**Kick-off: four-arm tracked kiwifruit picking robot**

Growers cannot find enough pickers in the few weeks of harvest. An orchard-automation integrator wants a robot that it can set up for one grower's block at a time, with its own picking software. Its technicians must be able to exchange one arm in the orchard with hand tools. We expect to build five a year.

**Fruit.** Up to 80 mm long, 63 mm across and 150 g, hanging under a flat trellis with centres 1.65 to 1.75 m above ground. From one stop the robot covers 1.5 m across the row and 450 mm along it. Target: 1,800 fruit an hour. No fruit may fall freely more than 200 mm into the box.

**Box.** The packhouse uses 600 x 400 x 170 mm Euro containers. One holds up to 20 kg and is changed by hand.

**Ground.** Grass and soft soil, slopes to 15 degrees, 0.5 m/s, 80 mm of clearance under the belly. With its arms upright the robot must pass a 2.0 m gap. It may weigh 450 kg, the limit of the integrator's trailer.

**Supply.** 48 V, to suit the chargers already on site; three hours of picking per charge.

**Surroundings.** Dust, dew and plant sap, 5 to 35 °C; no work in rain. Emergency stops to ISO 13850, with a radio stop as well.

**Cost.** Aim for €50,000 in parts and labour per robot.

**Our means.** We are an ordinary special-machine builder. We and our suppliers can cast, mould, forge, extrude, machine, print, cut and fold sheet, weld, cut gears, heat-treat and coat. Choose what suits the volume.

Please come back with a layout, the sizing behind it, and an honest list of what still needs testing.

The designer's answer:

**Eight seconds per fruit**

Four arms at 1,800 fruit an hour leave each arm 8 s per fruit. Carrying every fruit to the box and returning would use much of that. I therefore push an open barrel over the fruit from below, close two fingers above it, pull it off, and let it roll down a hose while the arm moves on.

Four six-axis arms would do the job, but at roughly €12,000 each they take nearly the whole €50,000. Each arm gets three plain axes instead.

**Covering a lane from a narrow foot**

Each arm covers 375 mm of the 1.5 m width. A cross slide with that travel and a 64 mm carriage needs 439 mm, so neighbouring slides would overlap. A swing joint gets the same reach from a narrow foot. I set the lanes 400 mm apart and the swing axes 1,090 mm above ground. The lowest fruit at a lane's edge, 200 mm to the side, then needs atan(200/560) = 19.7 degrees; the joint has 25 each way.

Along the row, a slide gives 540 mm. A 100 W servo turns a 12 x 10 ball screw: 0.32 N·m x 2π / 0.01 m x 0.85 = 170 N at 500 mm/s. Whirling allows its 720 mm length only about 2,900 rpm, so it must be held to 480 mm/s. With its arm, the carriage weighs about 6.5 kg and needs 17 N on a 15 degree slope, so most of the force is left for acceleration. The screw runs easily backwards, so with the power off those 17 N could make the carriage creep, and an arm could pinch a technician's hand. A spring-applied brake at the screw's front end therefore holds 0.3 N·m x 2π / 0.01 m = 188 N. A motor with its own brake would be longer, and the motor's cover already reaches the end of the bed. The saddle rides on two long blocks of a 15 mm rail. A strip and brushes cover the slide against dust, and four holes drain it.

The swing drive is a flat servo with a 50:1 reducer, rated at 12 N·m. An arm of about 3.5 kg, centred 0.4 m out and leaning 25 degrees, needs 3.5 x 9.81 x 0.4 x 0.42 = 5.8 N·m, and 8.8 N·m on a 15 degree side slope. The reducer's crossed-roller bearing carries the arm without a second support.

**A rod that stops anywhere**

Fruit height varies, so the rod must stop anywhere in its stroke. An air cylinder would need position control and a compressor running from the battery. I use a 10 x 4 ball screw with a 42 mm motor below it, inside a 52 mm tube. Beside the tube, that motor would need a belt drive and a housing of its own. The screw gives 0.13 x 2π / 0.004 x 0.85 = 170 N over 220 mm. The piston is smooth all round, so its wiper seals; a key bar inside the tube stops it turning.

The finger pivots reach 715 mm from the swing axis, and the shut fingers form a roof about 23 mm higher. The top of the highest fruit at a lane's edge lies at √(700² + 200²) = 728 mm, 10 mm under that roof. Lugs sunk 12 mm in soft soil make it 740 mm, a miss: the rod needs more stroke.

Open, the fingers leave a 66 mm throat for a 63 mm fruit. One worm gearmotor turns one finger, and two 20-tooth pinions turn the other the opposite way. The worm holds them shut without current. Fingers and gear case are sintered PA12: at 40 and 20 a year, their curved shapes do not repay a mould.

**Down to the box without bruises**

The hoses have an 82 mm bore, wider than the fruit is long, so a fruit lying across cannot jam there. Spigots and chutes for the outer hoses slope at 25 degrees, which moves a resting fruit at friction up to tan 25 = 0.47. A 15 degree side slope leaves 10 degrees, or 0.18, so they and the baffle must be steeper. Foam lines the chutes and the baffle.

From the chutes to the floor of a lowered box is nearly 370 mm. A fixed high box would cure that, but the sleeve that guides the fruit reaches 160 mm into it, and it could not slide out. A lift of 200 mm brings the drop down to about 170 mm and leaves 40 mm under the sleeve for changing boxes. Load cells tell the computer when to lower it.

The lift is a scissor drawn together by a self-locking ram. At the bottom, about 35 kg needs 343 N x 426/110 = 1.3 kN, against 4 kN rated. If the ram stalls at 5 kN, its 20 mm axle sees at worst 2,500 N x 148.5 mm / 785 mm³ = 473 MPa, so the axles are 42CrMo4, to be quenched and tempered (yield 750 MPa).

**Keeping the drive off the ground**

At the permitted 450 kg plus 20 kg of fruit, a 15 degree slope takes 1,190 N and rolling about 450 N, or 820 N per track. Skidding round adds about 790 N. The nine-tooth sprocket moves 540 mm of track per turn, an 86 mm radius, so 105 N·m rated gives 1,220 N and 240 N·m peak gives 2,790 N. Climbing is within the rating; turning on the slope uses the peak.

A gearmotor on the sprocket's axis, 105 mm up, would hang 64 mm above ground, below the required 80. I put it inside the hull at 175 mm and bring the drive out through a jack shaft and an 08B chain, 18 to 27 teeth. The chain pulls 105/0.0546 = 1.9 kN outside the plates, which by itself loads the outer 6205 bearing with 2.6 kN; its dynamic rating is 14 kN. At peak torque it takes 6.0 kN of 7.8 kN static, to which the track's pull must still be added.

**Steel below, aluminium above, no tooling**

Hull and body frame are welded S235: folded 3 mm sheet and mostly 30 mm wide tube. That is cheaper than a bolted profile frame and takes knocks. The deck and most arm parts are aluminium, to save weight high up. Sheet parts are laser-cut and folded; most of the rest is sawn, turned or milled from stock.  Motors, reducers, brakes, screws, guides, tracks and most electronics are bought.

**Power, leads and stopping**

Three hours from a 48 V, 50 Ah pack allows a mean of 800 W. The 24 kg pack lies low in the hull, on a belly hatch, and is charged in place.

Each arm's three cords pass an energy chain beside the slide to a junction box. From there a coiled lead follows the head.

Two stop buttons on the front panel and two on the rear, the door switch and the radio stop act on one safety relay. It first has the track, slide, swing and rod drives brake, and 0.2 s later cuts the power to all drives. Logic and computer stay on.

**Building and servicing it**

The order is hull, tracks, body frame, lift, controls and deck; then four arms, hoses, panels and battery. Rod and head are built on the bench and held to the swing shaft by a key and one cross screw. With that screw, the hose clip and the leads undone, the arm comes away. Two jack screws tension each track, and a small cover on the chain case gives access to the chain tensioner. Changing the battery takes 300 mm stands and a trolley jack.

**Check against the brief**

- Fruit: 63 mm passes the 66 mm throat lengthwise; whether a fruit aligns itself with a leaning barrel is to be tested.
- Area: on firm ground the arms reach it, 540 mm along the row and 1.5 m across by geometry. The barrels work from 85 to 625 mm behind the front panel, but the front cameras see the lowest fruit only to about 355 mm. Software must remember the rest from the approach: to be tested.
- Rate: to be tested. Full moves take about 4 s, leaving 4 s for vision, acceleration, driving on and up to 14 box changes an hour, when the open door stops all arms.
- Drop: met at about 170 mm with the box raised; it depends on the lift following the pile. Bruising by the speed gained in the steep hoses is to be tested.
- Box: size and 20 kg met. It can fill in under five minutes at full rate, so an attendant must stay near.
- Speed: met, 0.56 m/s. Slope: drive force met by calculation, grip to be tested. Sideways it stands: tipping takes a centre of mass above 397/tan 15° = 1,480 mm.
- Belly: met, 89 mm under the bolt heads. Gap: met, about 1.65 m over the hoses.
- Mass: 360 kg estimated, to be weighed.
- 48 V: met by the pack; the buyer must say whether the site's chargers suit LiFePO4. Three hours: to be tested, once the mean draw is summed against 800 W. Dust, dew, sap and temperature: to be tested.
- Stops: circuit provided, to be tested to ISO 13850. There is a button near each corner. With buttons at the rear alone, the radio would have to serve elsewhere, and the brief wants it as an addition.
- Arm exchange: provided for, to be tried in the orchard.
- Cost: not costed; the parts list must be priced. Stock sections, three-axis arms and the absence of moulds serve it.

Weak spots still open:

- Hose 4 has a run at 15 degrees and hose 1 one at 22.5, where fruit relies on its speed. Other arm positions change these slopes. Both need steeper routes, and the spigots, chutes and baffle a steeper slope.
- The barrel's 75 mm bore is narrower than the longest fruit and must grow.
- Upright heads pass only 10 mm below the lowest fruit; the swing axes must come lower, which takes still more rod stroke.
- Neighbouring heads can meet if both lean inward, so software must keep them apart.
- The chain tensioner bears on the strand that pulls in reverse; its clamp must be sized for that.
- The chain cases outside the tracks clear the ground by only 32 mm, so ruts and stones can strike them. They need skids, not in the model yet.

design.py (build123d, millimetres) builds the pieces and their assembly, and ends with product, the parts list, where each made piece names the folder of its shop programs. Its other words: bodies: what moves as one, the first standing still; joins: how the copies of a body hold; joints: a tree, each at 0 in the pose drawn; stops: copies that meet at the end of a range; loops: pins that close a linkage; couples: gears, screws, belts and cables; followers: pushed along until they touch; rolls: how it runs on the floor; cables: drawn only; order: each copy with the way it comes from, and how far; show: about six seconds of the product at work; along: threaded on before the wire is fixed; slings: cloth or cord fast to two bodies; bends: pressed aside as the other moves; carries: the load of its use; yearly: how many are made in a year; spec: the ratings, loads, sizes and flows of such a product; drives: what moves each axis; tools: tool points with their payload. Part 1 of 6:

FILE: design.py
"""Four-arm tracked kiwifruit picker. x to the right, y to the rear (0 on the front panel), z up from the ground."""
import math
from collections import defaultdict

from build123d import *


UP, DOWN = Vector(0, 0, 1), Vector(0, 0, -1)
RIGHT, LEFT = Vector(1, 0, 0), Vector(-1, 0, 0)
REAR, FRONT = Vector(0, 1, 0), Vector(0, -1, 0)
SIDES = (-1, 1)

# Metric threads
PITCH = {3: 0.5, 4: 0.7, 5: 0.8, 6: 1, 8: 1.25, 10: 1.5, 12: 1.75}
CLEAR = {3: 3.4, 4: 4.5, 5: 5.5, 6: 6.6, 8: 9, 10: 11, 12: 13}
SPANNER = {4: 7, 5: 8, 6: 10, 8: 13, 10: 16, 12: 18}
LEAD_IN, SEAT_GRIP = 0.5, 0.02
RIVET_NUT_D, SMALL_RIVET_NUT_D, RIVET_NUT_L, CLINCH_D = 7, 6, 11, 5.4  # M5 and M4 rivet nuts, M4 clinch nuts

# Hull
HULL_HALF, HULL_FRONT, HULL_REAR = 300, 6, 1094
HULL_FLOOR, HULL_TOP, HULL_T = 98, 395, 3
FENDER_HALF, FENDER_LIP = 500, 20
STUB_Y, STUB_Z, STUB_D = (310, 545, 780), 140, 25
CROSS_D, CROSS_WALL, CROSS_HALF = 40, 4, 310
BATTERY, BATTERY_Y = (480, 180, 230), 428
BATTERY_BOLT_X, BATTERY_SOCKET, BATTERY_PLUG, BATTERY_STOP = 256, (195, 60, 12), (30, 40, 26), (300, 20)
BATTERY_STOP_Y, STOP_TABS = BATTERY[1] / 2 + 0.5, [(-120, -80), (80, 120)]  # the tabs are welded in the hatch's slots from below
BATTERY_PAD, BATTERY_PAD_X, BATTERY_GAP = (80, 56, 6), 190, 4  # the strap squeezes two pads by a third
HATCH, HATCH_LAP = (544, 190), 20  # the battery comes out through the belly
HATCH_SCREWS = [(x, BATTERY_Y + s * (HATCH[1] + HATCH_LAP) / 2) for x in (-240, -80, 80, 240) for s in SIDES]

# Track units; wheel places are (y, z)
TRACK_X, TRACK_W = 397, 150
TRACK_LINKS = 43  # at a pitch of 60
CARCASS, TREAD, HORN = 14, 12, 22
BELT_INSIDE = CARCASS + TREAD
WHEEL_R, IDLER_R, SPROCKET_R, WHEEL_HALF = 55, 70, 79, 40
SPROCKET_TEETH, SPROCKET_T, SPROCKET_BOLT_R, SPROCKET_BORE = 9, 15, 35, 50
ROAD_WHEELS = [(190 + 235 * k, BELT_INSIDE + WHEEL_R) for k in range(4)]
IDLER, CARRIER = (100, 200), (720, 262)
SPROCKET = (1098, BELT_INSIDE + SPROCKET_R)
CHAIN_RUN = (-199.5, 70)  # from the sprocket shaft to the jack shaft: 56 links of 08B with 0.5 of slack
JACK = (SPROCKET[0] + CHAIN_RUN[0], SPROCKET[1] + CHAIN_RUN[1])
FRAME_IN, FRAME_T = 59, 6  # from the middle of the track to each side plate
FRAME_OUT = FRAME_IN + FRAME_T
HOUSING_PILOT, HOUSING_BOLT_R, HUB_HALF = 56, 35, 44
TENSION_Y, TENSION_SPREAD, TENSION_BLOCK, TENSION_WINDOW = 225, 14, (22, 20, 44), (236, 318, 20)
TENSION_OFFSET, TENSION_SCREW_L, IDLER_SLOT = 13, 140, (-10, 40)  # a socket on an extension reaches each jack screw from the dip in the plate
CHAIN_PITCH, CHAIN_LINKS, CHAIN_TEETH = 12.7, 56, (18, 27)
CHAIN_HUB, CHAIN_PLANE, CHAIN_END, CHAIN_KEY = 65, 90, 98, 32  # from the middle of the track; the square-ended keys bear 88 MPa at most at rated torque
CASE_R, CASE_DEPTH, CASE_T, CASE_POSTS = (58, 68), 39, 2, (85, 140)
CASE_COVER, CASE_COVER_SCREWS = (34, 84, 1.5), [(a * 9, b * 34) for a in SIDES for b in SIDES]
GASKET_W, GASKET_T, GASKET_GAP = 5, 3, 2
SHOE_W, SHOE_FOOT, SHOE_WALL, SHOE_TRAVEL, SLIPPER, SLIPPER_LIP, SLIPPER_SCREW = 40, 8, 7, 30, (3, 15), 3, 12  # the tensioner takes up 1.4% of chain wear
GEARBOX_SIDE, GEARBOX_L, TRACK_MOTOR_L, GEARBOX_BOLT_R, GEARBOX_RATIO = 80, 95, 155, 36, 32
ADAPTER_L, ADAPTER_D, ADAPTER_PILOT, ADAPTER_BOLT_R, GEARBOX_PILOT = 40, 116, 88, 51, 56
JACK_END, COUPLING_START, COUPLING_D, COUPLING_L = -98.5, -132, 55, 66

# Body
BODY_HALF, BODY_L, PANEL_T, PANEL_TOP = 610, 1100, 1.5, 908
FLOOR_T, DECK_T, DECK = 2, 2, 935
TUBE, TOP_RAIL_H, RAIL, TUBE_WALL = 30, 60, 25, 2
SILL_Z, FRAME_TOP = HULL_TOP + FLOOR_T, DECK - DECK_T
POST_X = BODY_HALF - PANEL_T - TUBE / 2
POST_Y = (PANEL_T + TUBE / 2, BODY_L - PANEL_T - TUBE / 2)
SPAN_X, SPAN_Y = 2 * POST_X - TUBE, POST_Y[1] - POST_Y[0] - TUBE
PANEL_SCREW_Z, PANEL_SCREW_MID = (423, 885), 100
RUNNER_X, RUNNER = 400, (50, 8)
BODY_BOLT_Y = (160, 420, 680, 940)
BEARER_Y = (450, 890)
SIDE_RAIL_X, SIDE_RAIL_Y = 662, (0, 985)
FRONT_RAIL_HALF, FRONT_RAIL_Y = 620, -152.5
STRINGER_X = (-596, -200, 200, 596)
DECK_HALF, DECK_WING_Y = 690, -35
FAN_Y, FAN_Z, FAN, FAN_SCREWS = [383 + 154 * k for k in range(4)], 489, 120, 105
FAN_T, GUARD_T, FILTER_T = 25, 1.5, 5
SCREEN_Y, SCREEN_SCREW_Y = (40, 595), (80, 520)  # shuts the controls off from the open door
BUTTON = (160, 444)
STOP_X, STOP_Z, ISOLATOR_Z, PANEL_UNIT_DEPTH = 450, 740, 560, 48
ISOLATOR_D, ISOLATOR_FLANGE, ISOLATOR_SCREWS = 46, 4, [(a * 26, b * 26) for a in SIDES for b in SIDES]
HINGE_AXIS, HINGE_Z, HINGE_L, HINGE_SCREWS, HINGE_DOOR_Y = (-619, -4), (512, 792), 78, 46, 48
LATCH, DOOR_RIB_Z, DOOR_RIB = (1038, 650), (470, 830), (20, 940)
LATCH_GRIP, LATCH_FLATS = PANEL_T + TUBE + 0.8, 20
DOOR_SWITCH_X, DOOR_SWITCH_Y = 20, 620  # x from the door's inner face
SCANNER_Y, SCANNER_D, SCANNER_H, SCANNER_WINDOW = -75, 103, 78, (19, 60)
SHELF_Z, SHELF_HALF, SHELF_T, SHELF_DROP = 598, 58, 3, 58
SHELF_SCREWS = [(s * 46, z) for s in SIDES for z in (553, 579)]
SCANNER_LEAD_Z = SHELF_Z + 11

# Lanes: a bed and a slide each
LANE_PITCH = 400
LANES = [LANE_PITCH * (k - 1.5) for k in range(4)]
BED_Y, BED_RAIL, BED_RAIL_X, BED_T = (-32, 925), 20, 62, 4
BED_TOP = DECK + BED_RAIL + BED_T
BED_BOLT_Y = (POST_Y[0], *BEARER_Y)
GRIP_Y, GRIP_Z, GRIP_D, GRIP_HALF, LUG_T, LUG_SCREW_Y = -50, 948.5, 25, 54, 10, -12
CLEAT_Y, CLEAT_SCREWS, CLEAT_FOOT = 410, 26, 11
CAMERA, CAMERA_Y, CAMERA_SCREWS, CAMERA_PLATE_T, CAMERA_PLATE_X = (25, 90, 25), -115, 45, 4, (23, 35)
SLIDE_FRONT, SLIDE_L, SLIDE_CAP_T, SLIDE_BLOCK_L = 62, 720, 12, 58
SLIDE_REAR = SLIDE_FRONT + SLIDE_L
SLIDE_FOOT, SLIDE_HALF, SLIDE_STEP, SLIDE_H, SLIDE_FLOOR, SLIDE_WALL = 35, 26, 27, 53, 6, 2.5
SLIDE_PORTS = [(s * x, z) for s in SIDES for x, z in ((30, 21), (26, 5))]
SLIDE_MOUNTS = [(s * 29, y) for s in SIDES for y in (30, 388, 690)]
SLIDE_RANGE, SLIDE_LEAD, SCREW_Z = (-510, 30), 10, 36
GUIDE_SCREW_Y, BLOCK_TOP = [35 + 40 * k for k in range(17)], 22
SADDLE_Y, SADDLE_L, SADDLE_HALF, SADDLE_FLOOR, SADDLE_BLOCKS = 75, 128, 22.5, 6.5, (29, 88)
BLOCK_SCREWS = [(a * 12.5, b * 12.5) for a in SIDES for b in SIDES]  # MGN15H block: four M3, 25 x 25
NUT_SCREW_X, NUT_FLANGE, RETAINER_T, RETAINER_X, END_FLOAT = 16, 8, 2, 17, 0.5
SWITCH_X, SWITCH_Y, SLIDE_SWITCH_H = 20, (27, 676), 11  # each senses a guide block across 1 mm, 4 ahead of its buffer
SERVO_SCREWS = [(-16.25, -16.25), (16.25, 16.25)]  # 40 mm servo flange: spigot 30, bolt circle 46
STRIP_W, STRIP_T, STRIP_Z, STRIP_LAP = 28, 3, 51.5, 12
BRUSH_Z, BRUSH_PILE, SLIDE_DRAINS = 49.5, 11, [(-19, y) for y in (12, 240, 480, 708)]
BRUSH_REBATE, BRUSH_REBATE_Z, SADDLE_CORNER_R = 1.2, 46, 3  # room for the bristles beside the saddle, and the round corners that lay them over
BRUSH_X = SLIDE_HALF - SLIDE_WALL + BRUSH_REBATE
COVER_L, COVER_H, COVER_WALL, COVER_SCREW, COVER_PORT_Y = 139, 80, 2, (26, 13), 112
MOTOR_LEAD_Z, SWITCH_LEAD = SCREW_Z + 26, (18.5, 9)
BRAKE_D, BRAKE_L, BRAKE_LUG, BRAKE_SCREW_X = 36, 28, 3, 21.5  # on the slide's cap, low enough for the table to pass over
CHAIN_X, CHAIN_SECTION, CHAIN_BEND_R, CHAIN_BEND_Y = 59.5, (35, 20), 40, 330
CHAIN_FIXED_Y, CHAIN_MOVING_Y, CHAIN_FITTING, CHAIN_SCREW_X = 750, 680, 40, 11  # at the front end of the stroke 70 of upper run are left to slope down to the pivoting fitting
TRAY_T, TRAY_SCREW_Y = 2, 70

# Arms; heights along the rod count from the swing axis, y from the rod's axis
ARM_Y, SWING_Z, SWING_RANGE, SWING_RATIO = 520, 1090, 25, 50
TABLE_Z, TABLE_T, TABLE_HALF, TABLE_Y = 1016, 10, 32, (28, 212)
TABLE_SCREWS = [(s * 19, y) for s in SIDES for y in (85, 148)]
WING_SCREW_Y, WING_DROP = (158, 178), 5
BOX_Y, BOX, BOX_SCREW_X = 188, (40, 44, 28), 26
BASE_T, RIB_Y, RIB_H, RIB_SCREW_X, RIB_SCREW_Z = 10, 46, 14, (-25, -9, 9, 25), 7
BRACKET_Y, BRACKET_T, DRUM_R = 58, 12, 42
REDUCER_D, REDUCER_L, REDUCER_BOLT_R, SWING_MOTOR_L, DRUM_L, DRUM_SCREW_X = 70, 30, 28, 34, 68, 38.5
STOP_R, STOP_D, STOP_POST = 31, 17, 15  # a padded post between the flange's horns
HORN_ANGLE = math.radians(SWING_RANGE + 2) + math.asin(STOP_D / 2 / STOP_R)
CUP_R, CUP_Z, CUP_FLOOR, TAIL_T, TAIL_SCREW_R = 34, (-12, 20), -7, 8, 17
TAIL_Z = CUP_FLOOR + 0.5  # short of the floor, so that its screws draw the tube down
FLANGE_T, FLANGE_HUB = 8, 12
SWING_SHAFT, SWING_KEY, SWING_KEYWAY, SWING_HUB_D, SWING_HUB_FLAT, CROSS_SCREW_Y = 20, 6, 2.8, 33, 15.5, 49  # a screw through the hub into the shaft keeps the arm on
FLANGE_SCREWS = [(s * 25, z) for s in SIDES for z in (-4, 12)]
ROD_D, ROD_BORE, ROD_THREAD, ROD_TOP, CAP_H = 52, 48, 49, 412, 10
ROD_STROKE, ROD_LEAD, ROD_OUT = 220, 4, (5, 5, 5, 210)
ROD_MOTOR_L, LANTERN_Z, LANTERN_L, LANTERN_SCREW_R = 80, 83, 48, 18
LANTERN_PORT_Z, LANTERN_FIX_Z, LANTERN_LEAD, MOTOR_PORT_Z = 15, (32, 42), (6, 17), 58
ROD_NUT_Z, ROD_NUT_L, PISTON_D, PISTON_L, PISTON_THREAD = 137, 28, 25, 256, 18
NUT_D, NUT_FLATS, GUIDE_RING_Z, GUIDE_RING_L, STRIP_NOTCH = 27, 24, 1, 12, 57
KEY_BAR, KEY_BAR_SCREW_Z = (4, 8), (160, 260, 360)  # inside the tube, behind the left strap
CUP_PIN_Z, DRAIN_D, ROD_DRAIN, MOTOR_PLUG, MOTOR_PLUG_PITCH = 12, 6, (0, -12), (16, 20), 0.75
CAP_SCREW_Z, CAP_SCREW_WAYS, CAP_SCREW_SINK = 403, (RIGHT, REAR, LEFT), 0.25
SLEEVE_Z, SLEEVE_L, SLEEVE_D, SLEEVE_BUSH, SLEEVE_SCREWS = 175, 63, 63, (56, 20), (32, 54)
SLEEVE_SEAM = (2, 0.8)
BUSH_GROOVE = 54.4
STRAP_X, STRAP = 31, (2, 10)
HEAD_Z, HEAD_T, EAR_X = 431, 12, 43.5
TIP_D, TIP_FLATS, TIP_FLAT_L, TIP_PILOT = 20, 17, 10, 3  # the rod's tip stands in a pocket of the head bracket
BARREL_Y, BARREL_D, BARREL_WALL, BARREL_Z = 75, 78, 1.5, (404, 510)
FINGER_Z, FINGER_X, FINGER_RANGE = 495, 7, (0, 77)
THROAT_D = 66  # clear way between the open fingers; a fruit of 150 g is up to 63 across
FINGER_PLAY, FINGER_TAPER, FINGER_HUB, FINGER_FRONT, FINGER_REAR = 0.4, 10, 13, 35.3, 46.5
FINGER_PAD_T, FINGER_PAD_H, FINGER_PAD_ARC = 1, 21, 64
PIN_D, PIN_HEAD, PIVOT_BUSH_Y, PIVOT_BUSH_L, PIN_CLIP_Y = 5, (8, 0.8), 35.5, 4, 39.7
PIVOT_D, PIVOT_BORE, PIVOT_FLATS, PIVOT_PLATE_T = 8, 8.1, 4, 5
PINION_MODULE, PINION_TEETH, PINION_Y, PINION_FACE, PINION_HUB, PINION_SCREW_Z = 0.7, 20, 52, 7, 12, 10.5
PINION_PHASE = 90 / PINION_TEETH  # a quarter of a pitch, so that two like pinions mesh
FINGER_MOTOR_Y, GEAR_WALL, GEAR_ROOM = 72, 6, (-19.5, 17.5, -10, 12.2)  # the room's sides, shelf and roof, from the pivots' middle
HOME_SWITCH, HOME_LEAD_Z = (8.5, -22), -42  # it senses a screw head on the second pinion when the fingers are open
FINGER_MOTOR_SCREWS = [(-9, -24), (9, -24), (-9, 9)]  # 46 x 32 worm gearmotor, 18 x 33 pattern
HOSE_D, HOSE_ROOT, HOSE_BORE, HOSE_PITCH, CUFF = 86, 83.4, 82, 12, 15  # its spiral rib is a row of rings
HOSE_TIE_Z = {1: 1305, 2: 1320, 3: 1535}  # by lane
FALL = 25  # slope of the outer spigots, the chutes and the baffle, on which a fruit at rest moves off
SPIGOT_D, SPIGOT_BORE, SPIGOT_FLARE, SPIGOT_PILOT = 86, 83, 88, 92  # wider than the hose, so that a fruit meets no edge
SPIGOT_FLANGE, SPIGOT_SCREW_R, BAND_W = 3, 54, 9
SLANT_NECK, SLANT_COLLAR, SLANT_HOLE, SLANT_FLANGE, SLANT_SCREWS = 108, 96, (-60, 56), (-112, 112, -59, 59), [(x, s * 59) for x in (-75, 55) for s in SIDES]
BARB = [(SPIGOT_D, BAND_W + 0.05), (SPIGOT_D + 4, BAND_W + 0.65), (SPIGOT_D, CUFF - 1)]  # keeps hose and clip on the spigot
# Where each hose's axis passes the deck: x, y, and the side that it leans to
OUTLETS = [(-450, 985, -1), (-382, 740, 0), (-4, 755, 0), (450, 985, 1)]
# Each hose between its barrel and its spigot: corners (x, y, z, bend radius), then how far ahead of the spigot its last bend lies, and that bend's radius
HOSE_WAYS = [
    ([(-600, 595, 1440, 100), (-700, 780, 1285, 600), (-830, 935, 1105, 80)], 85, 200),
    ([(-200, 595, 1435, 400), (-268, 620, 1210, 600), (-328, 690, 1045, 100)], 42, 75),
    ([(200, 595, 1450, 400), (158, 612, 1235, 500), (112, 668, 1090, 150)], 42, 75),
    ([(600, 595, 1645, 130), (648, 740, 1460, 600), (745, 890, 1235, 300), (754, 972, 1046, 70)], 40, 200),
]

# Fruit box, its lift and the gathering sleeve
CRATE, CRATE_Y, CRATE_Z, LIFT_STROKE = (600, 400, 170), 860, 430, 200  # Euro footprint
LIFT_BASE, LIFT_TRAY, LIFT_T, LIFT_PIVOT = 246, (520, 300, 50), 3, 25
LIFT_CELLS = [(sx * 170, sy * 90) for sx in SIDES for sy in SIDES]
LIFT_BASE_L, LIFT_FEET = 576, [(sx * 276, sy * 110) for sx in SIDES for sy in SIDES]
SCISSOR_L, SCISSOR, SCISSOR_RISE, SCISSOR_X = 440, (36, 6), 110, -225
SCISSOR_SPAN = math.sqrt(SCISSOR_L**2 - SCISSOR_RISE**2)
RAM_STROKE = SCISSOR_SPAN - math.sqrt(SCISSOR_L**2 - (SCISSOR_RISE + LIFT_STROKE) ** 2)
RAM_ROD_L, RAM_NUT = 239, (28, 10)
INNER_ARM_Y, OUTER_ARM_Y, LIFT_AXLE_D, ROLLER_D, RAM_EYE = 126, 134, 20, 26, 24  # an axle bears 470 MPa if the ram stalls
RAM_SPACER, SLOT_SPARE = (21, 25), 3  # the ram stops itself short of the slots' ends
BOX_STOPS = [(CRATE[0] / 2 - 4, s * 120) for s in SIDES]  # at the far end
PLATFORM_X, PLATFORM_LIP, BOX_PLAY, LIP_FLARE = (-285, 308), 28, 3, 20
BOX_RAIL, BOX_RAIL_Y, BOX_RAMP = (50, 6), [CRATE_Y + s * 125 for s in SIDES], (28, 12)  # from the sill to the platform; the ramp's length and angle
CELL_H, PLATFORM_T, LOW_SWITCH, LIFT_PORT_Y = 20, 4, (233.5, 70), -45
SWITCH_H, PLUNGER_Z, PLUNGER_TIP, PLUNGER_STROKE = 30, 22, 22, 3
HOPPER_HALF, HOPPER_W, HOPPER_T, THROAT_HALF, THROAT_Z = 530, 340, 2, 268, 640
CHUTE_END, CHUTE_NOTCH, HOPPER_SCREW_X, HOPPER_FLANGE, FOAM = 549, (482, 47), (-300, 0, 300), 26, 5  # the notch clears the deck bearer
CHUTE_OVER_RIM = (CRATE[0] / 2 - 13, CRATE_Z + CRATE[2] + LIFT_STROKE + 2)  # each chute passes just over the raised box
BAFFLE, BAFFLE_Z = 200, 800

# Controls
MOUNT_Y, MOUNT_H = (100, 330, 560), 25
CONTROL_HALF, CONTROL_Y, CONTROL_T = 555, (60, 610), 4
CONTROL_Z = SILL_Z + RUNNER[1] + MOUNT_H + CONTROL_T
DRIVE_Y, DRIVE_PITCH = 480, 40
TRUNK_X, LEAD_X, GROMMET_Y, UNDER_DECK = 90, 125, 858, 911  # from the lane toward the middle
OUTER_SHIFT, GROMMET_HOLE = 35, 28  # the outer lanes' cables go down further in, above the chutes
USB_X, USB_Y = 135, 60
# name: (size, places on the tray)
DEVICES = {
    "Computer": ((240, 170, 75), [(0, 180)]),
    "Track driver": ((170, 120, 50), [(270, 310)]),
    "Converter 24 V": ((160, 98, 38), [(-260, 145)]),
    "Converter 12 V": ((98, 98, 38), [(-490, 145)]),
    "Contactor": ((56, 56, 66), [(490, 345), (490, 255)]),
    "Safety relay": ((45, 100, 112), [(490, 145)]),
    "Radio receiver": ((90, 70, 35), [(270, 140)]),
    "Fuse block": ((220, 60, 45), [(0, 345)]),
    "Weighing amplifier": ((70, 90, 32), [(-290, 490)]),
    "Lift driver": ((70, 90, 32), [(290, 490)]),
    "Precharge unit": ((50, 60, 35), [(405, 215)]),
    "Scanner interface": ((70, 70, 30), [(-490, 300)]),
}
SERVO_DRIVE, TERMINAL_BLOCK, TAB = (34, 118, 76), (26, 118, 45), 12
BOARD, BOARD_AT, STANDOFF = (160, 100, 1.6), (-260, 310), 10
BOARD_HOLES = [(x, s * 45) for x in (-75, 0, 75) for s in SIDES]
BOARD_PLUGS = {"supply": (-58, -40), "logic": (-18, -40), "usb": (-20, -10), "lift": (18, -40), "box": (58, -40), **{lane: (x, 40) for lane, x in enumerate((-56, -19, 19, 56))}}


# ---------------------------------------------------------------- features used throughout

def at(point, z=UP, x=None):
    """The place at a point whose z, and x if given, run along these directions."""
    z = Vector(z)
    x = x if x is not None else (REAR if abs(z.X) > 0.999 else RIGHT - z * z.X)
    return Location(Plane(Vector(point), x_dir=x, z_dir=z))


def polar(radius, count, start=0):
    return [(radius * math.cos(a), radius * math.sin(a)) for a in (math.radians(start + 360 * k / count) for k in range(count))]


def mirrored(half):
    """A whole outline from its right half."""
    return [*half, *[(-p[0], *p[1:]) for p in reversed(half) if p[0]]]


def oblong(u0, u1, v0, v1, radius=0):
    return [(u0, v0, radius), (u1, v0, radius), (u1, v1, radius), (u0, v1, radius)]


def outline(points, plane=Plane.XY):
    """A closed sketch through (u, v) or (u, v, corner radius)."""
    with BuildSketch(plane) as sketch:
        Polygon(*[p[:2] for p in points], align=None)
        for u, v, radius in (p for p in points if len(p) == 3 and p[2]):
            fillet(sketch.vertices().sort_by_distance((u, v, 0))[0], radius)
    return sketch.sketch


def pad(points, amount, plane=Plane.XY, mode=Mode.ADD):
    extrude(outline(points, plane), amount, dir=plane.z_dir, mode=mode)


def across_y(y):
    """A sketch plane at y with u = x and v = z; pads on it grow toward the front."""
    return Plane.XZ.offset(-y)


def across_x(x):
    """A sketch plane at x with u = y and v = z; pads on it grow to the right."""
    return Plane.YZ.offset(x)


def block(x0, x1, y0, y1, z0, z1, mode=Mode.ADD):
    with Locations(((x0 + x1) / 2, (y0 + y1) / 2, (z0 + z1) / 2)):
        Box(abs(x1 - x0), abs(y1 - y0), abs(z1 - z0), mode=mode)


def turned(points, mode=Mode.ADD):
    """Revolves a section of (diameter, z) or (diameter, z, chamfer) about z."""
    corners = [Vector(p[0] / 2, p[1]) for p in points]
    section = []
    for k, (p, corner) in enumerate(zip(points, corners)):
        beside = (corners[k - 1], corners[(k + 1) % len(corners)])
        section += [corner + (q - corner).normalized() * p[2] for q in beside] if len(p) == 3 else [corner]
    revolve(outline([(c.X, c.Y) for c in section], Plane.XZ), Axis.Z, mode=mode)


def boss(spots, d, height, way=UP):
    with Locations(*[at(p, way) for p in spots]):
        Cylinder(d / 2, height, align=(Align.CENTER, Align.CENTER, Align.MIN))


def drill(spots, d, depth, way=UP):
    """Holes into a face that looks along way."""
    with Locations(*[at(p, way) for p in spots]):
        Cylinder(d / 2, depth, align=(Align.CENTER, Align.CENTER, Align.MAX), mode=Mode.SUBTRACT)


def tap(spots, d, depth, way=UP):
    """Blind threads, with the core hole three pitches deeper."""
    drill(spots, d, depth, way)
    drill(spots, round(d - PITCH[d] + 0.01, 1), depth + 3 * PITCH[d], way)


def countersink(spots, d, way=UP):
    with Locations(*[at(p, way) for p in spots]):
        Cone(0, d / 2, d / 2, align=(Align.CENTER, Align.CENTER, Align.MAX), mode=Mode.SUBTRACT)


def seat(spot, d, depth, way=UP):
    """A bore with a lead-in."""
    drill([spot], d, depth, way)
    with Locations(at(spot, way)):
        Cone(d / 2, d / 2 + LEAD_IN, LEAD_IN, align=(Align.CENTER, Align.CENTER, Align.MAX), mode=Mode.SUBTRACT)


def slot(a, b, width, depth, way=UP, mode=Mode.SUBTRACT):
    """A round-ended slot between two centres on a face."""
    a, b = Vector(a), Vector(b)
    with BuildSketch(Plane((a + b) / 2, x_dir=b - a, z_dir=way)) as sketch:
        SlotCenterToCenter((b - a).length, width)
    extrude(sketch.sketch, depth, dir=-way, mode=mode)


def hexagon(flats, z0, z1, mode=Mode.ADD):
    pad(polar(flats / math.sqrt(3), 6), z1 - z0, Plane.XY.offset(z0), mode)


def folded(line, t, radius=None):
    """The section of bent sheet: line is one face, and the metal lies to its left."""
    radius = radius or t
    points = [Vector(*p) for p in line]
    runs = [(b - a).normalized() for a, b in zip(points, points[1:])]
    near, far = [], []
    for p, a, b in zip(points, [runs[0], *runs], [*runs, runs[-1]]):
        q = p + UP.cross(a + b) * (t / (1 + a.dot(b)))
        turn = a.cross(b).Z
        radii = (0, 0) if abs(turn) < 1e-6 else (radius + t, radius) if turn > 0 else (radius, radius + t)
        near.append((p.X, p.Y, radii[0]))
        far.append((q.X, q.Y, radii[1]))
    return near + far[::-1]


def box_tube(w, h, length, plane, wall=TUBE_WALL):
    """Rectangular tube, centred on the plane."""
    start = plane.offset(-length / 2)
    pad(oblong(-w / 2, w / 2, -h / 2, h / 2, wall), length, start)
    pad(oblong(wall - w / 2, w / 2 - wall, wall - h / 2, h / 2 - wall), length, start, Mode.SUBTRACT)


def wrap(wheels):
    """For wheels (u, v, radius) in anticlockwise order: the angle at which a belt meets each, and how far it wraps."""
    leaves = [math.atan2(b[1] - a[1], b[0] - a[0]) - math.acos((a[2] - b[2]) / math.dist(a[:2], b[:2])) for a, b in zip(wheels, [*wheels[1:], wheels[0]])]
    return [(leaves[k - 1], (leaves[k] - leaves[k - 1]) % math.tau) for k in range(len(wheels))]


def on_wheel(wheel, angle, grow=0):
    return Vector(wheel[0] + (wheel[2] + grow) * math.cos(angle), wheel[1] + (wheel[2] + grow) * math.sin(angle))


def belt_outline(wheels, grow=0, plane=Plane.XY):
    arcs = [[on_wheel(w, a + sweep * f, grow) for f in (0, 0.5, 1)] for w, (a, sweep) in zip(wheels, wrap(wheels))]
    with BuildSketch(plane) as sketch:
        with BuildLine():
            for k, arc in enumerate(arcs):
                Line(arcs[k - 1][2], arc[0])
                ThreePointArc(*arc)
        make_face()
    return sketch.sketch


def belt_stations(wheels, count, phase=0):
    """Even places along a belt, from the lowest point of the first wheel: x along the belt, y inward."""
    wraps, legs = wrap(wheels), []
    for k, (w, (a, sweep)) in enumerate(zip(wheels, wraps)):
        legs.append((w, a, sweep * w[2], (on_wheel(wheels[(k + 1) % len(wheels)], a + sweep) - on_wheel(w, a + sweep)).length))
    length = sum(arc + run for _, _, arc, run in legs)
    places = []
    for k in range(count):
        s = ((-math.pi / 2 - wraps[0][0]) % math.tau * wheels[0][2] + (k + phase) * length / count) % length
        for w, a, arc, run in legs:
            if s <= arc + run:
                angle = a + min(s, arc) / w[2]
                ahead = Vector(-math.sin(angle), math.cos(angle))
                places.append(at(on_wheel(w, angle) + ahead * max(s - arc, 0), UP, ahead))
                break
            s -= arc + run
    return places


def bent_way(corners):
    """Straights and arcs through corners (x, y, z, bend radius)."""
    points, edges = [Vector(*c[:3]) for c in corners], []
    last = points[0]
    for before, p, after, c in zip(points, points[1:], points[2:], corners[1:]):
        a, b = (p - before).normalized(), (after - p).normalized()
        half = math.radians(a.get_angle(b)) / 2
        if half < 0.001:
            continue
        reach = c[3] * math.tan(half)
        if (p - a * reach - last).dot(a) < -0.01 or reach > (after - p).length + 0.01:
            raise ValueError(f"no room for the bend at {c}")
        if (p - a * reach - last).length > 0.01:
            edges.append(Edge.make_line(last, p - a * reach))
        last = p + b * reach
        edges.append(Edge.make_tangent_arc(p - a * reach, a, last))
    return [*edges, Edge.make_line(last, points[-1])] if (points[-1] - last).length > 0.01 else edges


# ---------------------------------------------------------------- standard parts

def make_screw(standard, d, length):
    with BuildPart() as screw:
        shank = [(0, -length), (d, -length, d / 10)]
        if standard == "ISO4762":
            top = d
            turned([*shank, (d, 0), (1.5 * d + 1, 0), (1.5 * d + 1, top, d / 10), (0, top)])
        elif standard == "ISO7380":
            head, top = (1.9 if d < 6 else 1.75) * d, 0.55 * d
            turned([*shank, (d, 0), (head, 0), (head, 0.15 * top), (0.85 * head, 0.5 * top), (0.45 * head + 0.5, top), (0, top)])
        elif standard == "ISO10642":
            top = 0
            turned([*shank, (d, -0.62 * d), (2.24 * d, 0), (0, 0)])
        else:
            top = 0
            turned([*shank, (d, 0), (0, 0)])
        if standard == "ISO4017":
            hexagon(SPANNER[d], 0, {6: 4, 8: 5.3, 10: 6.4, 12: 7.5}[d])
        else:
            hexagon({"ISO4762": 0.8, "ISO4026": 0.5}.get(standard, 0.6) * d, top - 0.4 * d, top, Mode.SUBTRACT)
    return screw.part


def make_nut(d, height, collar=0):
    with BuildPart() as nut:
        hexagon(SPANNER[d], 0, height)
        if collar:
            boss([(0, 0, height)], SPANNER[d] - 1, collar)
        drill([(0, 0, 0)], d, height + collar, DOWN)
    return nut.part


def make_tapping_screw(d, length):
    with BuildPart() as screw:
        turned([(0, -length), (0.6, -length), (d, 0.8 * d - length), (d, 0), (1.9 * d, 0), (1.9 * d, 0.83 * d, 0.9), (0, 0.83 * d)])
    return screw.part


def make_dowel(d, length):
    with BuildPart() as dowel:
        turned([(0, 0), (d, 0, d / 10), (d, length, d / 10), (0, length)])
    return dowel.part


def make_ring(bore, outside, length, chamfered=0):
    with BuildPart() as ring:
        boss([(0, 0, 0)], outside, length)
        if chamfered:
            chamfer(ring.edges().filter_by(GeomType.CIRCLE), chamfered)
        drill([(0, 0, 0)], bore, length, DOWN)
    return ring.part


BEARINGS = {"6004": (20, 42, 12), "6205": (25, 52, 15), "608": (8, 22, 7), "688": (8, 16, 5)}


def make_bearing_ring(number, outer):
    bore, outside, width = BEARINGS[number]
    race = bore + 0.32 * (outside - bore)
    return make_ring(race + 0.6, outside, width, 0.3) if outer else make_ring(bore, race, width)


def make_key(width, height, length):
    """DIN 6885 A: along z, its back at x = 0."""
    with BuildPart() as key:
        slot((0, 0, (width - length) / 2), (0, 0, (length - width) / 2), width, height, LEFT, Mode.ADD)
    return key.part


def make_square_key(width, height, length):
    """DIN 6885 B: along z from 0, its back at x = 0."""
    with BuildPart() as key:
        block(0, height, -width / 2, width / 2, 0, length)
    return key.part


def keyway(d, width, depth, middle, length, mode=Mode.SUBTRACT):
    """A DIN 6885 seat on the +x side of a shaft."""
    slot((d / 2, 0, middle - (length - width) / 2), (d / 2, 0, middle + (length - width) / 2), width, depth, RIGHT, mode)


def make_rivet_nut(d, outside):
    """Flush with the wall at z = 0."""
    with BuildPart() as nut:  # its small head and the bulge that setting raises behind the wall are left out
        turned([(d + 1, 0), (outside, 0), (outside, -RIVET_NUT_L, LEAD_IN), (d, -RIVET_NUT_L), (d, -4), (d + 1, -4)])
    return nut.part


def make_clinch_nut():
    with BuildPart() as nut:
        turned([(4, -0.9), (CLINCH_D, -0.9), (CLINCH_D, 0), (7.9, 0), (7.9, 2), (4, 2)])
    return nut.part


def make_e_clip(groove, outside, t):
    with BuildPart() as clip:
        turned([(groove, 0), (outside, 0), (outside, t), (groove, t)])
        block(0, outside, -0.425 * groove, 0.425 * groove, 0, t, Mode.SUBTRACT)
    return clip.part


def make_grommet(hole, sheet, bore):
    """Its groove runs from z = 0 down through the sheet."""
    with BuildPart() as grommet:
        turned([(bore, 1.5, 0.7), (hole + 3, 1.5, 0.7), (hole + 3, 0), (hole, 0), (hole, -sheet), (hole + 2, -sheet), (hole + 2, -sheet - 1.5, 0.7), (bore, -sheet - 1.5, 0.7)])
    return grommet.part


def make_shaft_coupling(outside, length, motor_bore):
    """Clamping bellows coupling: the motor's end at z = 0, the screw's end bored 6."""
    with BuildPart() as coupling:
        turned([(motor_bore, 0), (outside, 0, 0.5), (outside, 7), (outside - 3, 7), (outside - 3, length - 7), (outside, length - 7), (outside, length, 0.5), (6, length), (6, length - 10), (motor_bore, length - 10)])
    return coupling.part


def make_bearing_nut():
    """Ball screw lock nut M8 x 1, whose nose bears on the inner ring alone."""
    with BuildPart() as nut:
        boss([(0, 0, 0)], 11.5, 2)
        hexagon(12, 2, 7)
        drill([(0, 0, 0)], 8, 7, DOWN)
    return nut.part


def motor_rotor(shaft, reach, magnet, length):
    """Shaft and magnets of a motor whose face is at z = 0 and whose case runs back from it."""
    turned([(0, reach), (shaft, reach, 0.5), (shaft, -9), (magnet, -9), (magnet, 9 - length), (shaft, 9 - length), (shaft, 3 - length), (0, 3 - length)])


def motor_room(shaft, magnet, length):
    turned([(0, 6), (shaft + 0.06, 6), (shaft + 0.06, -8.9), (magnet + 1, -8.9), (magnet + 1, 8.9 - length), (shaft + 0.06, 8.9 - length), (shaft + 0.06, 2 - length), (0, 2 - length)], Mode.SUBTRACT)


# ---------------------------------------------------------------- hull

def hatch_outline(lap):
    x, y = (size / 2 + lap for size in HATCH)
    return oblong(-x, x, BATTERY_Y - y, BATTERY_Y + y, 10)


def make_hull_tub():
    inside = HULL_HALF - HULL_T
    with BuildPart() as tub:
        pad(folded([(HULL_FRONT, HULL_TOP), (HULL_FRONT, HULL_FLOOR), (HULL_REAR, HULL_FLOOR), (HULL_REAR, HULL_TOP)], HULL_T), 2 * inside, across_x(-inside))
        pad(hatch_outline(0), HULL_T, Plane.XY.offset(HULL_FLOOR), Mode.SUBTRACT)
        drill([(x, y, HULL_FLOOR) for x, y in HATCH_SCREWS], RIVET_NUT_D, HULL_T, DOWN)
        drill([(0, y, HULL_FLOOR) for y in (HULL_FRONT + 60, HULL_REAR - 60)], 8, HULL_T, DOWN)  # drains
    return tub.part


def make_right_hull_side():
    bend = 2 * HULL_T
    with BuildPart() as side:
        pad(folded([(FENDER_HALF, HULL_TOP - FENDER_LIP), (FENDER_HALF, HULL_TOP), (HULL_HALF - HULL_T, HULL_TOP), (HULL_HALF - HULL_T, HULL_FLOOR)], HULL_T), HULL_REAR - HULL_FRONT, across_y(HULL_REAR))
        front_lip = [(HULL_FRONT + 5, HULL_TOP), (HULL_FRONT - bend, HULL_TOP), (HULL_FRONT - bend, HULL_TOP - FENDER_LIP)]
        rear_lip = [(HULL_REAR + bend, HULL_TOP - FENDER_LIP), (HULL_REAR + bend, HULL_TOP), (HULL_REAR - 5, HULL_TOP)]
        for lip in (front_lip, rear_lip):
            pad(folded(lip, HULL_T), FENDER_HALF - HULL_HALF - 15, across_x(HULL_HALF + bend))
        drill([(HULL_HALF, y, STUB_Z) for y in STUB_Y], CROSS_D + 0.4, HULL_T, RIGHT)
        drill([(RUNNER_X, y, HULL_TOP) for y in BODY_BOLT_Y], CLEAR[10], HULL_T)
        drill([(HULL_HALF, *JACK)], ADAPTER_PILOT, HULL_T, RIGHT)
        drill([(HULL_HALF, JACK[0] + u, JACK[1] + v) for u, v in polar(ADAPTER_BOLT_R, 6)], CLEAR[6], HULL_T, RIGHT)
    return side.part


def make_left_hull_side():
    right = make_right_hull_side()
    with BuildPart() as side:
        mirror(right, about=Plane.YZ)
    return side.part


def make_cross_tube():
    with BuildPart() as tube:
        turned([(CROSS_D - 2 * CROSS_WALL, -CROSS_HALF), (CROSS_D, -CROSS_HALF), (CROSS_D, CROSS_HALF), (CROSS_D - 2 * CROSS_WALL, CROSS_HALF)])
        drill([(CROSS_D / 2, 0, 0)], 4, 2 * CROSS_WALL, RIGHT)  # vent for welding
    return tube.part


def make_stub():
    """Plugs the cross tube and carries both side plates; z = 0 on the inner plate's shoulder."""
    collar, pin, plug = TRACK_X - FRAME_OUT - CROSS_HALF, 2 * FRAME_OUT - 1, CROSS_D - 2 * CROSS_WALL - 0.4
    with BuildPart() as stub:
        turned([(0, -collar - 25), (plug, -collar - 25, 1), (plug, -collar), (CROSS_D, -collar, 1), (CROSS_D, 0, LEAD_IN), (STUB_D - 0.3, 0), (STUB_D - 0.3, pin, 1), (0, pin)])
        tap([(0, 0, pin)], 12, 24)
    return stub.part


def make_lift_bearer():
    with BuildPart() as bearer:
        box_tube(RAIL, RAIL, 2 * (HULL_HALF - HULL_T), Plane.YZ, 3)
        drill([(x, 0, RAIL / 2) for x, y in LIFT_FEET if y > 0], RIVET_NUT_D, 3)
    return bearer.part


def make_battery():
    w, d, h = BATTERY
    with BuildPart() as battery:
        pad(oblong(-w / 2, w / 2, -d / 2, d / 2, 10), h)
        fillet(battery.edges().group_by(Axis.Z)[-1], 5)
        x, y, collar = BATTERY_SOCKET
        boss([(x, y, h)], BATTERY_PLUG[1], collar)
        drill([(x, y, h + collar)], BATTERY_PLUG[0], collar)
    return battery.part


def make_battery_plug():
    """Keyed right-angle plug with a screw ring; z = 0 on its socket."""
    neck, d, height = BATTERY_PLUG
    with BuildPart() as plug:
        turned([(0, -10), (neck, -10, 1), (neck, 0), (d, 0), (d, height, 3), (0, height)])
    return plug.part


def make_battery_stop():
    length, height = BATTERY_STOP
    with BuildPart() as stop:
        pad(oblong(-length / 2, length / 2, 0, height, 2), HULL_T)
        for tab in STOP_TABS:
            block(*tab, 1 - HULL_T, 0, 0, HULL_T)
    return stop.part


def make_battery_pad():
    return flat_sheet(*BATTERY_PAD)


def make_battery_hatch():
    with BuildPart() as hatch:
        pad(hatch_outline(HATCH_LAP), HULL_T)
        drill(HATCH_SCREWS, CLEAR[5], HULL_T, DOWN)
        for tab in STOP_TABS:
            for s in SIDES:
                slot(*[(x, BATTERY_Y + s * (BATTERY_STOP_Y + HULL_T / 2)) for x in tab], HULL_T + 0.3, HULL_T, DOWN)
        drill([(s * BATTERY_BOLT_X, BATTERY_Y) for s in SIDES], CLEAR[8], HULL_T, DOWN)
    return hatch.part


def make_battery_strap():
    half, top, foot = BATTERY[0] / 2 + 0.5, BATTERY[2] + BATTERY_GAP, BATTERY_BOLT_X + 12
    with BuildPart() as strap:
        pad(folded([(-foot, 0), (-half, 0), (-half, top), (half, top), (half, 0), (foot, 0)], HULL_T), 60, across_y(30))
        drill([(s * BATTERY_BOLT_X, 0, HULL_T) for s in SIDES], CLEAR[8], HULL_T)
    return strap.part


# ---------------------------------------------------------------- track units; round pieces have z = 0 in the middle of the track

TRACK_WHEELS = [(*SPROCKET, SPROCKET_R), (*CARRIER, WHEEL_R), (*IDLER, IDLER_R), (*ROAD_WHEELS[0], WHEEL_R)]
CHAIN_WHEELS = [(0, 0, CHAIN_TEETH[1] * CHAIN_PITCH / math.tau), (*CHAIN_RUN, CHAIN_TEETH[0] * CHAIN_PITCH / math.tau)]
CASE_WHEELS = [(0, 0, CASE_R[1]), (math.hypot(*CHAIN_RUN), 0, CASE_R[0])]
CHAIN_WAY = Vector(*CHAIN_RUN).normalized()
POST_SPOTS = [(SPROCKET[0] + CHAIN_WAY.X * d, SPROCKET[1] + CHAIN_WAY.Y * d) for d in CASE_POSTS]
SHOE_AT = sum(CASE_POSTS) / 2
SHOE_SPOT = (SPROCKET[0] + CHAIN_WAY.X * SHOE_AT, SPROCKET[1] + CHAIN_WAY.Y * SHOE_AT)
CHAIN_TAPER = (CHAIN_WHEELS[0][2] - CHAIN_WHEELS[1][2]) / math.hypot(*CHAIN_RUN)
SHOE_WAY = CHAIN_WAY.rotate(Axis.Z, math.degrees(math.acos(CHAIN_TAPER)))  # square to the lower strand
SHOE_REACH = CHAIN_WHEELS[0][2] - CHAIN_TAPER * SHOE_AT + 6 + SLIPPER[0]
CASE_FLOOR = FRAME_OUT + CASE_T
SHOE_H = CHAIN_PLANE - CASE_FLOOR + SLIPPER[1] / 2
CASE_RIM = [(*SPROCKET, CASE_R[1]), (*JACK, CASE_R[0])]
HOUSING_BOLTS = [(y + u, z + v) for y, z in (SPROCKET, JACK) for u, v in polar(HOUSING_BOLT_R + 3, 3, 90)]


def make_track():
    """Rubber track 150 x 60 x 43: cross bars and chevron lugs outside, guide horns inside, windows for the sprocket."""
    cords, skin = [(y, z, r + CARCASS / 2) for y, z, r in TRACK_WHEELS], CARCASS / 2
    with BuildPart() as link:
        pad([(-9, 3 - skin), (-4, 2 - skin - TREAD), (4, 2 - skin - TREAD), (9, 3 - skin)], TRACK_W - 6, Plane.XY.offset(3 - TRACK_W / 2))
        pad([(-13, 3 - skin), (-10, -skin - TREAD), (10, -skin - TREAD), (13, 3 - skin)], 28, Plane.XY.offset(-14))
        for z in (-22, 12):
            pad([(-13, skin - 3), (13, skin - 3), (5, skin + HORN), (-5, skin + HORN)], 10, Plane.XY.offset(z))
    with BuildPart() as chevron:
        for s in SIDES:
            pad([(-17, s * 36), (-17, s * 48), (15, s * 68), (15, s * 54)], TREAD + 3, across_y(4 - skin))
    with BuildPart() as track:
        extrude(belt_outline(TRACK_WHEELS, CARCASS), TRACK_W / 2, both=True)
        extrude(belt_outline(TRACK_WHEELS), TRACK_W / 2, both=True, mode=Mode.SUBTRACT)
        with Locations(*belt_stations(cords, TRACK_LINKS)):
            Box(30, CARCASS + 6, SPROCKET_T + 5, mode=Mode.SUBTRACT)
            add(chevron.part)
        with Locations(*belt_stations(cords, TRACK_LINKS, 0.5)):
            add(link.part)
    return track.part


def make_track_plate():
    """One of the four like side plates; u = y, v = z."""
    (iy, iz), (cy, cz), (sy, sz), (jy, jz) = IDLER, CARRIER, SPROCKET, JACK
    first, low = ROAD_WHEELS[0][0], ROAD_WHEELS[0][1] - 19
    edge = [(iy - 30, iz - 16, 14), (145, iz - 16, 10), (160, iz - 34, 10), (240, 140, 20), (240, 104, 10), (first - 18, 98, 14), (first - 18, low, 14),
            (690, low, 12), (715, 100, 12), (840, 100, 12), (865, low, 12), (930, low, 12), (950, 85, 12), (sy - 50, sz - 50, 20), (sy + 50, sz - 50, 45), (sy + 50, sz + 42, 45),
            (jy + 25, jz + 52, 40), (jy - 40, jz + 52, 30), (jy - 75, 200, 20), (cy + 18, 200, 15), (cy + 18, cz + 20, 14), (cy - 18, cz + 20, 14), (cy - 18, 200, 15), (540, 200, 40), (505, 288, 10), (185, 248, 10), (172, iz + 27, 6), (145, iz + 24, 6), (130, iz + 16, 6), (iy - 30, iz + 16, 14)]
    with BuildPart() as plate:
        pad(edge, FRAME_T)
        drill([*ROAD_WHEELS, CARRIER, SHOE_SPOT], 10.4, FRAME_T, DOWN)
        drill([(STUB_Y[1], STUB_Z)], STUB_D, FRAME_T, DOWN)
        drill([(y, STUB_Z) for y in STUB_Y[::2]], STUB_D + 0.8, FRAME_T, DOWN)  # the middle stub locates; these take up the welding's scatter
        drill([SPROCKET, JACK], HOUSING_PILOT, FRAME_T, DOWN)
        drill(HOUSING_BOLTS, CLEAR[6], FRAME_T, DOWN)
        drill([*POST_SPOTS, *[(TENSION_Y, iz + s * TENSION_SPREAD) for s in SIDES]], CLEAR[6], FRAME_T, DOWN)
        slot(*[(iy + u, iz) for u in IDLER_SLOT], 10.4, FRAME_T, DOWN)
        pad(oblong(*TENSION_WINDOW[:2], iz - TENSION_WINDOW[2] / 2, iz + TENSION_WINDOW[2] / 2, 3), FRAME_T, mode=Mode.SUBTRACT)
        slot((440, 168), (440, 192), 14, FRAME_T, DOWN)
    return plate.part


def spoked_wheel(radius):
    """Two spoked rims astride the guide horns, on a hub with two 6004 seats."""
    race, width = BEARINGS["6004"][1] - SEAT_GRIP, BEARINGS["6004"][2]
    half = [(36, WHEEL_HALF - width), (race, WHEEL_HALF - width), (race, WHEEL_HALF, LEAD_IN), (2 * radius, WHEEL_HALF, 2), (2 * radius, 25), (54, 25)]
    with BuildPart() as wheel:
        turned([*half, *[(p[0], -p[1], *p[2:]) for p in reversed(half)]])
        with BuildSketch() as windows:
            Circle(radius - 8)
            Circle(30, mode=Mode.SUBTRACT)
            with PolarLocations(radius / 2, 5):
                Rectangle(radius, 10, mode=Mode.SUBTRACT)
            fillet(windows.vertices(), 6)
        extrude(amount=WHEEL_HALF, both=True, mode=Mode.SUBTRACT)
    return wheel.part


def make_road_wheel():
    return spoked_wheel(WHEEL_R)


def make_idler_wheel():
    return spoked_wheel(IDLER_R)


def make_wheel_axle():
    bore, _, width = BEARINGS["6004"]
    shoulder = WHEEL_HALF - width
    with BuildPart() as axle:
        turned([(0, -FRAME_IN), (bore, -FRAME_IN, 1), (bore, -shoulder), (25, -shoulder), (25, shoulder), (bore, shoulder), (bore, FRAME_IN, 1), (0, FRAME_IN)])
        for s in SIDES:
            tap([(0, 0, s * FRAME_IN)], 10, 22, UP * s)
    return axle.part


def make_wheel_spacer():
    return make_ring(20.2, 26, FRAME_IN - WHEEL_HALF, LEAD_IN)


def make_frame_spacer():
    return make_ring(26, 32, 2 * FRAME_IN)


def make_tension_block():
    """z = 0 on the side plate; the jack screw runs along x."""
    t, length, height = TENSION_BLOCK
    with BuildPart() as lug:
        block(-length / 2, length / 2, -height / 2, height / 2, 0, t)
        drill([(length / 2, 0, TENSION_OFFSET)], 8, length, RIGHT)
        drill([(0, s * TENSION_SPREAD, t) for s in SIDES], 6, t)
    return lug.part


def make_sprocket():
    with BuildPart() as sprocket:
        with BuildSketch():
            Circle(SPROCKET_R)
            with PolarLocations(SPROCKET_R, SPROCKET_TEETH):
                Polygon((-3, -14.5), (15, -6), (15, 6), (-3, 14.5), align=None)
            with PolarLocations(61, SPROCKET_TEETH):
                Circle(9, mode=Mode.SUBTRACT)
        extrude(amount=SPROCKET_T)
        drill([(0, 0)], SPROCKET_BORE, SPROCKET_T, DOWN)
        drill(polar(SPROCKET_BOLT_R, 6), CLEAR[8], SPROCKET_T, DOWN)
    return sprocket.part


def make_sprocket_hub():
    face = -SPROCKET_T / 2
    with BuildPart() as hub:
        turned([(25, -HUB_HALF, LEAD_IN), (33, -HUB_HALF), (33, 3 - HUB_HALF), (42, 3 - HUB_HALF, 1), (42, face - 12), (90, face - 12, 1), (90, face, LEAD_IN), (SPROCKET_BORE - 0.6, face),
                (SPROCKET_BORE - 0.6, -face, 1), (42, -face), (42, HUB_HALF - 3, 1), (33, HUB_HALF - 3), (33, HUB_HALF), (25, HUB_HALF, LEAD_IN)])
        block(0, 15.6, -4, 4, -HUB_HALF, HUB_HALF, Mode.SUBTRACT)
        drill([(u, v, face) for u, v in polar(SPROCKET_BOLT_R, 6)], 8, 12)
    return hub.part


def end_keyway(end):
    """A seat for a square-ended key, open at the shaft's end."""
    keyway(25, 8, 4, end, 2 * CHAIN_KEY + 8)


def make_sprocket_shaft():
    with BuildPart() as shaft:
        turned([(0, -FRAME_IN - 5), (32, -FRAME_IN - 5, 1), (32, -FRAME_IN), (25, -FRAME_IN), (25, CHAIN_END - 1, 1), (0, CHAIN_END - 1)])
        keyway(25, 8, 4, 0, 56)
        end_keyway(CHAIN_END - 1)
        tap([(0, 0, CHAIN_END - 1)], 10, 24)
    return shaft.part

def make_jack_shaft():
    with BuildPart() as shaft:
        turned([(0, JACK_END), (25, JACK_END, 1), (25, -HUB_HALF), (32, -HUB_HALF, LEAD_IN), (32, HUB_HALF, LEAD_IN), (25, HUB_HALF), (25, CHAIN_END - 1, 1), (0, CHAIN_END - 1)])
        end_keyway(JACK_END)
        end_keyway(CHAIN_END - 1)
        tap([(0, 0, CHAIN_END - 1)], 10, 24)
    return shaft.part


def make_track_coupling():
    """Oldham coupling between gearbox and jack shaft, shut in by their shoulders; z = 0 at the gearbox."""
    step = JACK_END - COUPLING_START - 0.5
    with BuildPart() as coupling:  # its two hubs, slider and boot are drawn as one
        turned([(20, 0, LEAD_IN), (COUPLING_D, 0, 1), (COUPLING_D, COUPLING_L, 1), (25, COUPLING_L, 1), (25, step), (20, step)])
        block(0, 12.8, -3, 3, 0, step, Mode.SUBTRACT)
        block(0, 15.8, -4, 4, step, COUPLING_L, Mode.SUBTRACT)
    return coupling.part


def make_gearbox_adapter():
    """Centres the gearbox and is itself centred in the hull's wall, on whose inner face z = 0."""
    seat_d = GEARBOX_PILOT + 0.05
    with BuildPart() as adapter:
        turned([(seat_d, -ADAPTER_L, LEAD_IN), (90, -ADAPTER_L, 1), (90, -14), (ADAPTER_D, -14, 1), (ADAPTER_D, 0, LEAD_IN), (ADAPTER_PILOT - 0.3, 0), (ADAPTER_PILOT - 0.3, HULL_T, LEAD_IN),
                (COUPLING_D + 5, HULL_T, LEAD_IN), (COUPLING_D + 5, 5 - ADAPTER_L), (seat_d, 5 - ADAPTER_L)])
        drill([(u, v, HULL_T) for u, v in polar(GEARBOX_BOLT_R, 4, 45)], CLEAR[6], ADAPTER_L + HULL_T)
        drill(polar(ADAPTER_BOLT_R, 6), 6, 14)
    return adapter.part


def make_bearing_housing():
    """Seat for a 6205; z = 0 on the side plate, in whose hole the pilot stands."""
    race, width = BEARINGS["6205"][1] - SEAT_GRIP, BEARINGS["6205"][2]
    with BuildPart() as housing:
        turned([(44, -5), (HOUSING_PILOT - 0.3, -5, LEAD_IN), (HOUSING_PILOT - 0.3, 0), (90, 0, LEAD_IN), (90, width + 1, 1), (race, width + 1, LEAD_IN), (race, 0), (44, 0)])
        drill([(u, v, width + 1) for u, v in polar(HOUSING_BOLT_R + 3, 3)], 6, width + 1)
    return housing.part


def make_chain_spacer():
    return make_ring(25.2, 32, CHAIN_HUB - FRAME_IN, LEAD_IN)


def make_chain_wheel(teeth):
    """08B wheel with a finished bore of 25."""
    radius = teeth * CHAIN_PITCH / math.tau
    with BuildPart() as wheel:
        turned([(25, CHAIN_HUB), (50, CHAIN_HUB), (50, CHAIN_PLANE - 3.6), (2 * radius + 5, CHAIN_PLANE - 3.6), (2 * radius + 5, CHAIN_PLANE + 3.6), (50, CHAIN_PLANE + 3.6), (50, CHAIN_END), (25, CHAIN_END)])
        with BuildSketch(Plane.XY.offset(CHAIN_PLANE)):
            with PolarLocations(radius, teeth):
                Circle(4.45)
                Polygon((0, -4.45), (4, -5.8), (4, 5.8), (0, 4.45), align=None)
        extrude(amount=4, both=True, mode=Mode.SUBTRACT)
        block(0, 15.8, -4, 4, CHAIN_HUB, CHAIN_END, Mode.SUBTRACT)
    return wheel.part


def make_roller_chain():
    with BuildPart() as chain:
        for z in (-5.4, 3.9):
            extrude(belt_outline(CHAIN_WHEELS, 5.9, Plane.XY.offset(z)), 1.5)
        extrude(belt_outline(CHAIN_WHEELS, -5.9), 6, both=True, mode=Mode.SUBTRACT)
        with Locations(*belt_stations(CHAIN_WHEELS, CHAIN_LINKS)):
            Cylinder(4.25, 8)
    return chain.part


def make_case_band():
    """The chain case's rolled wall; its ends meet at the large end, where they are welded."""
    with BuildPart() as band:
        extrude(belt_outline(CASE_WHEELS, CASE_T), CASE_DEPTH)
        extrude(belt_outline(CASE_WHEELS), CASE_DEPTH, mode=Mode.SUBTRACT)
        pad([(0, 0), (-2 * CASE_R[1], -0.5), (-2 * CASE_R[1], 0.5)], CASE_DEPTH, mode=Mode.SUBTRACT)
    return band.part


def make_case_lid():
    with BuildPart() as lid:
        extrude(belt_outline(CASE_WHEELS, CASE_T), CASE_T)
        drill([(d, 0) for d in CASE_POSTS], CLEAR[6], CASE_T, DOWN)
        drill([(SHOE_AT, 0)], 26, CASE_T, DOWN)  # for oiling the chain and reaching its tensioner
        drill([(SHOE_AT + u, v) for u, v in CASE_COVER_SCREWS], 4, CASE_T, DOWN)
    return lid.part
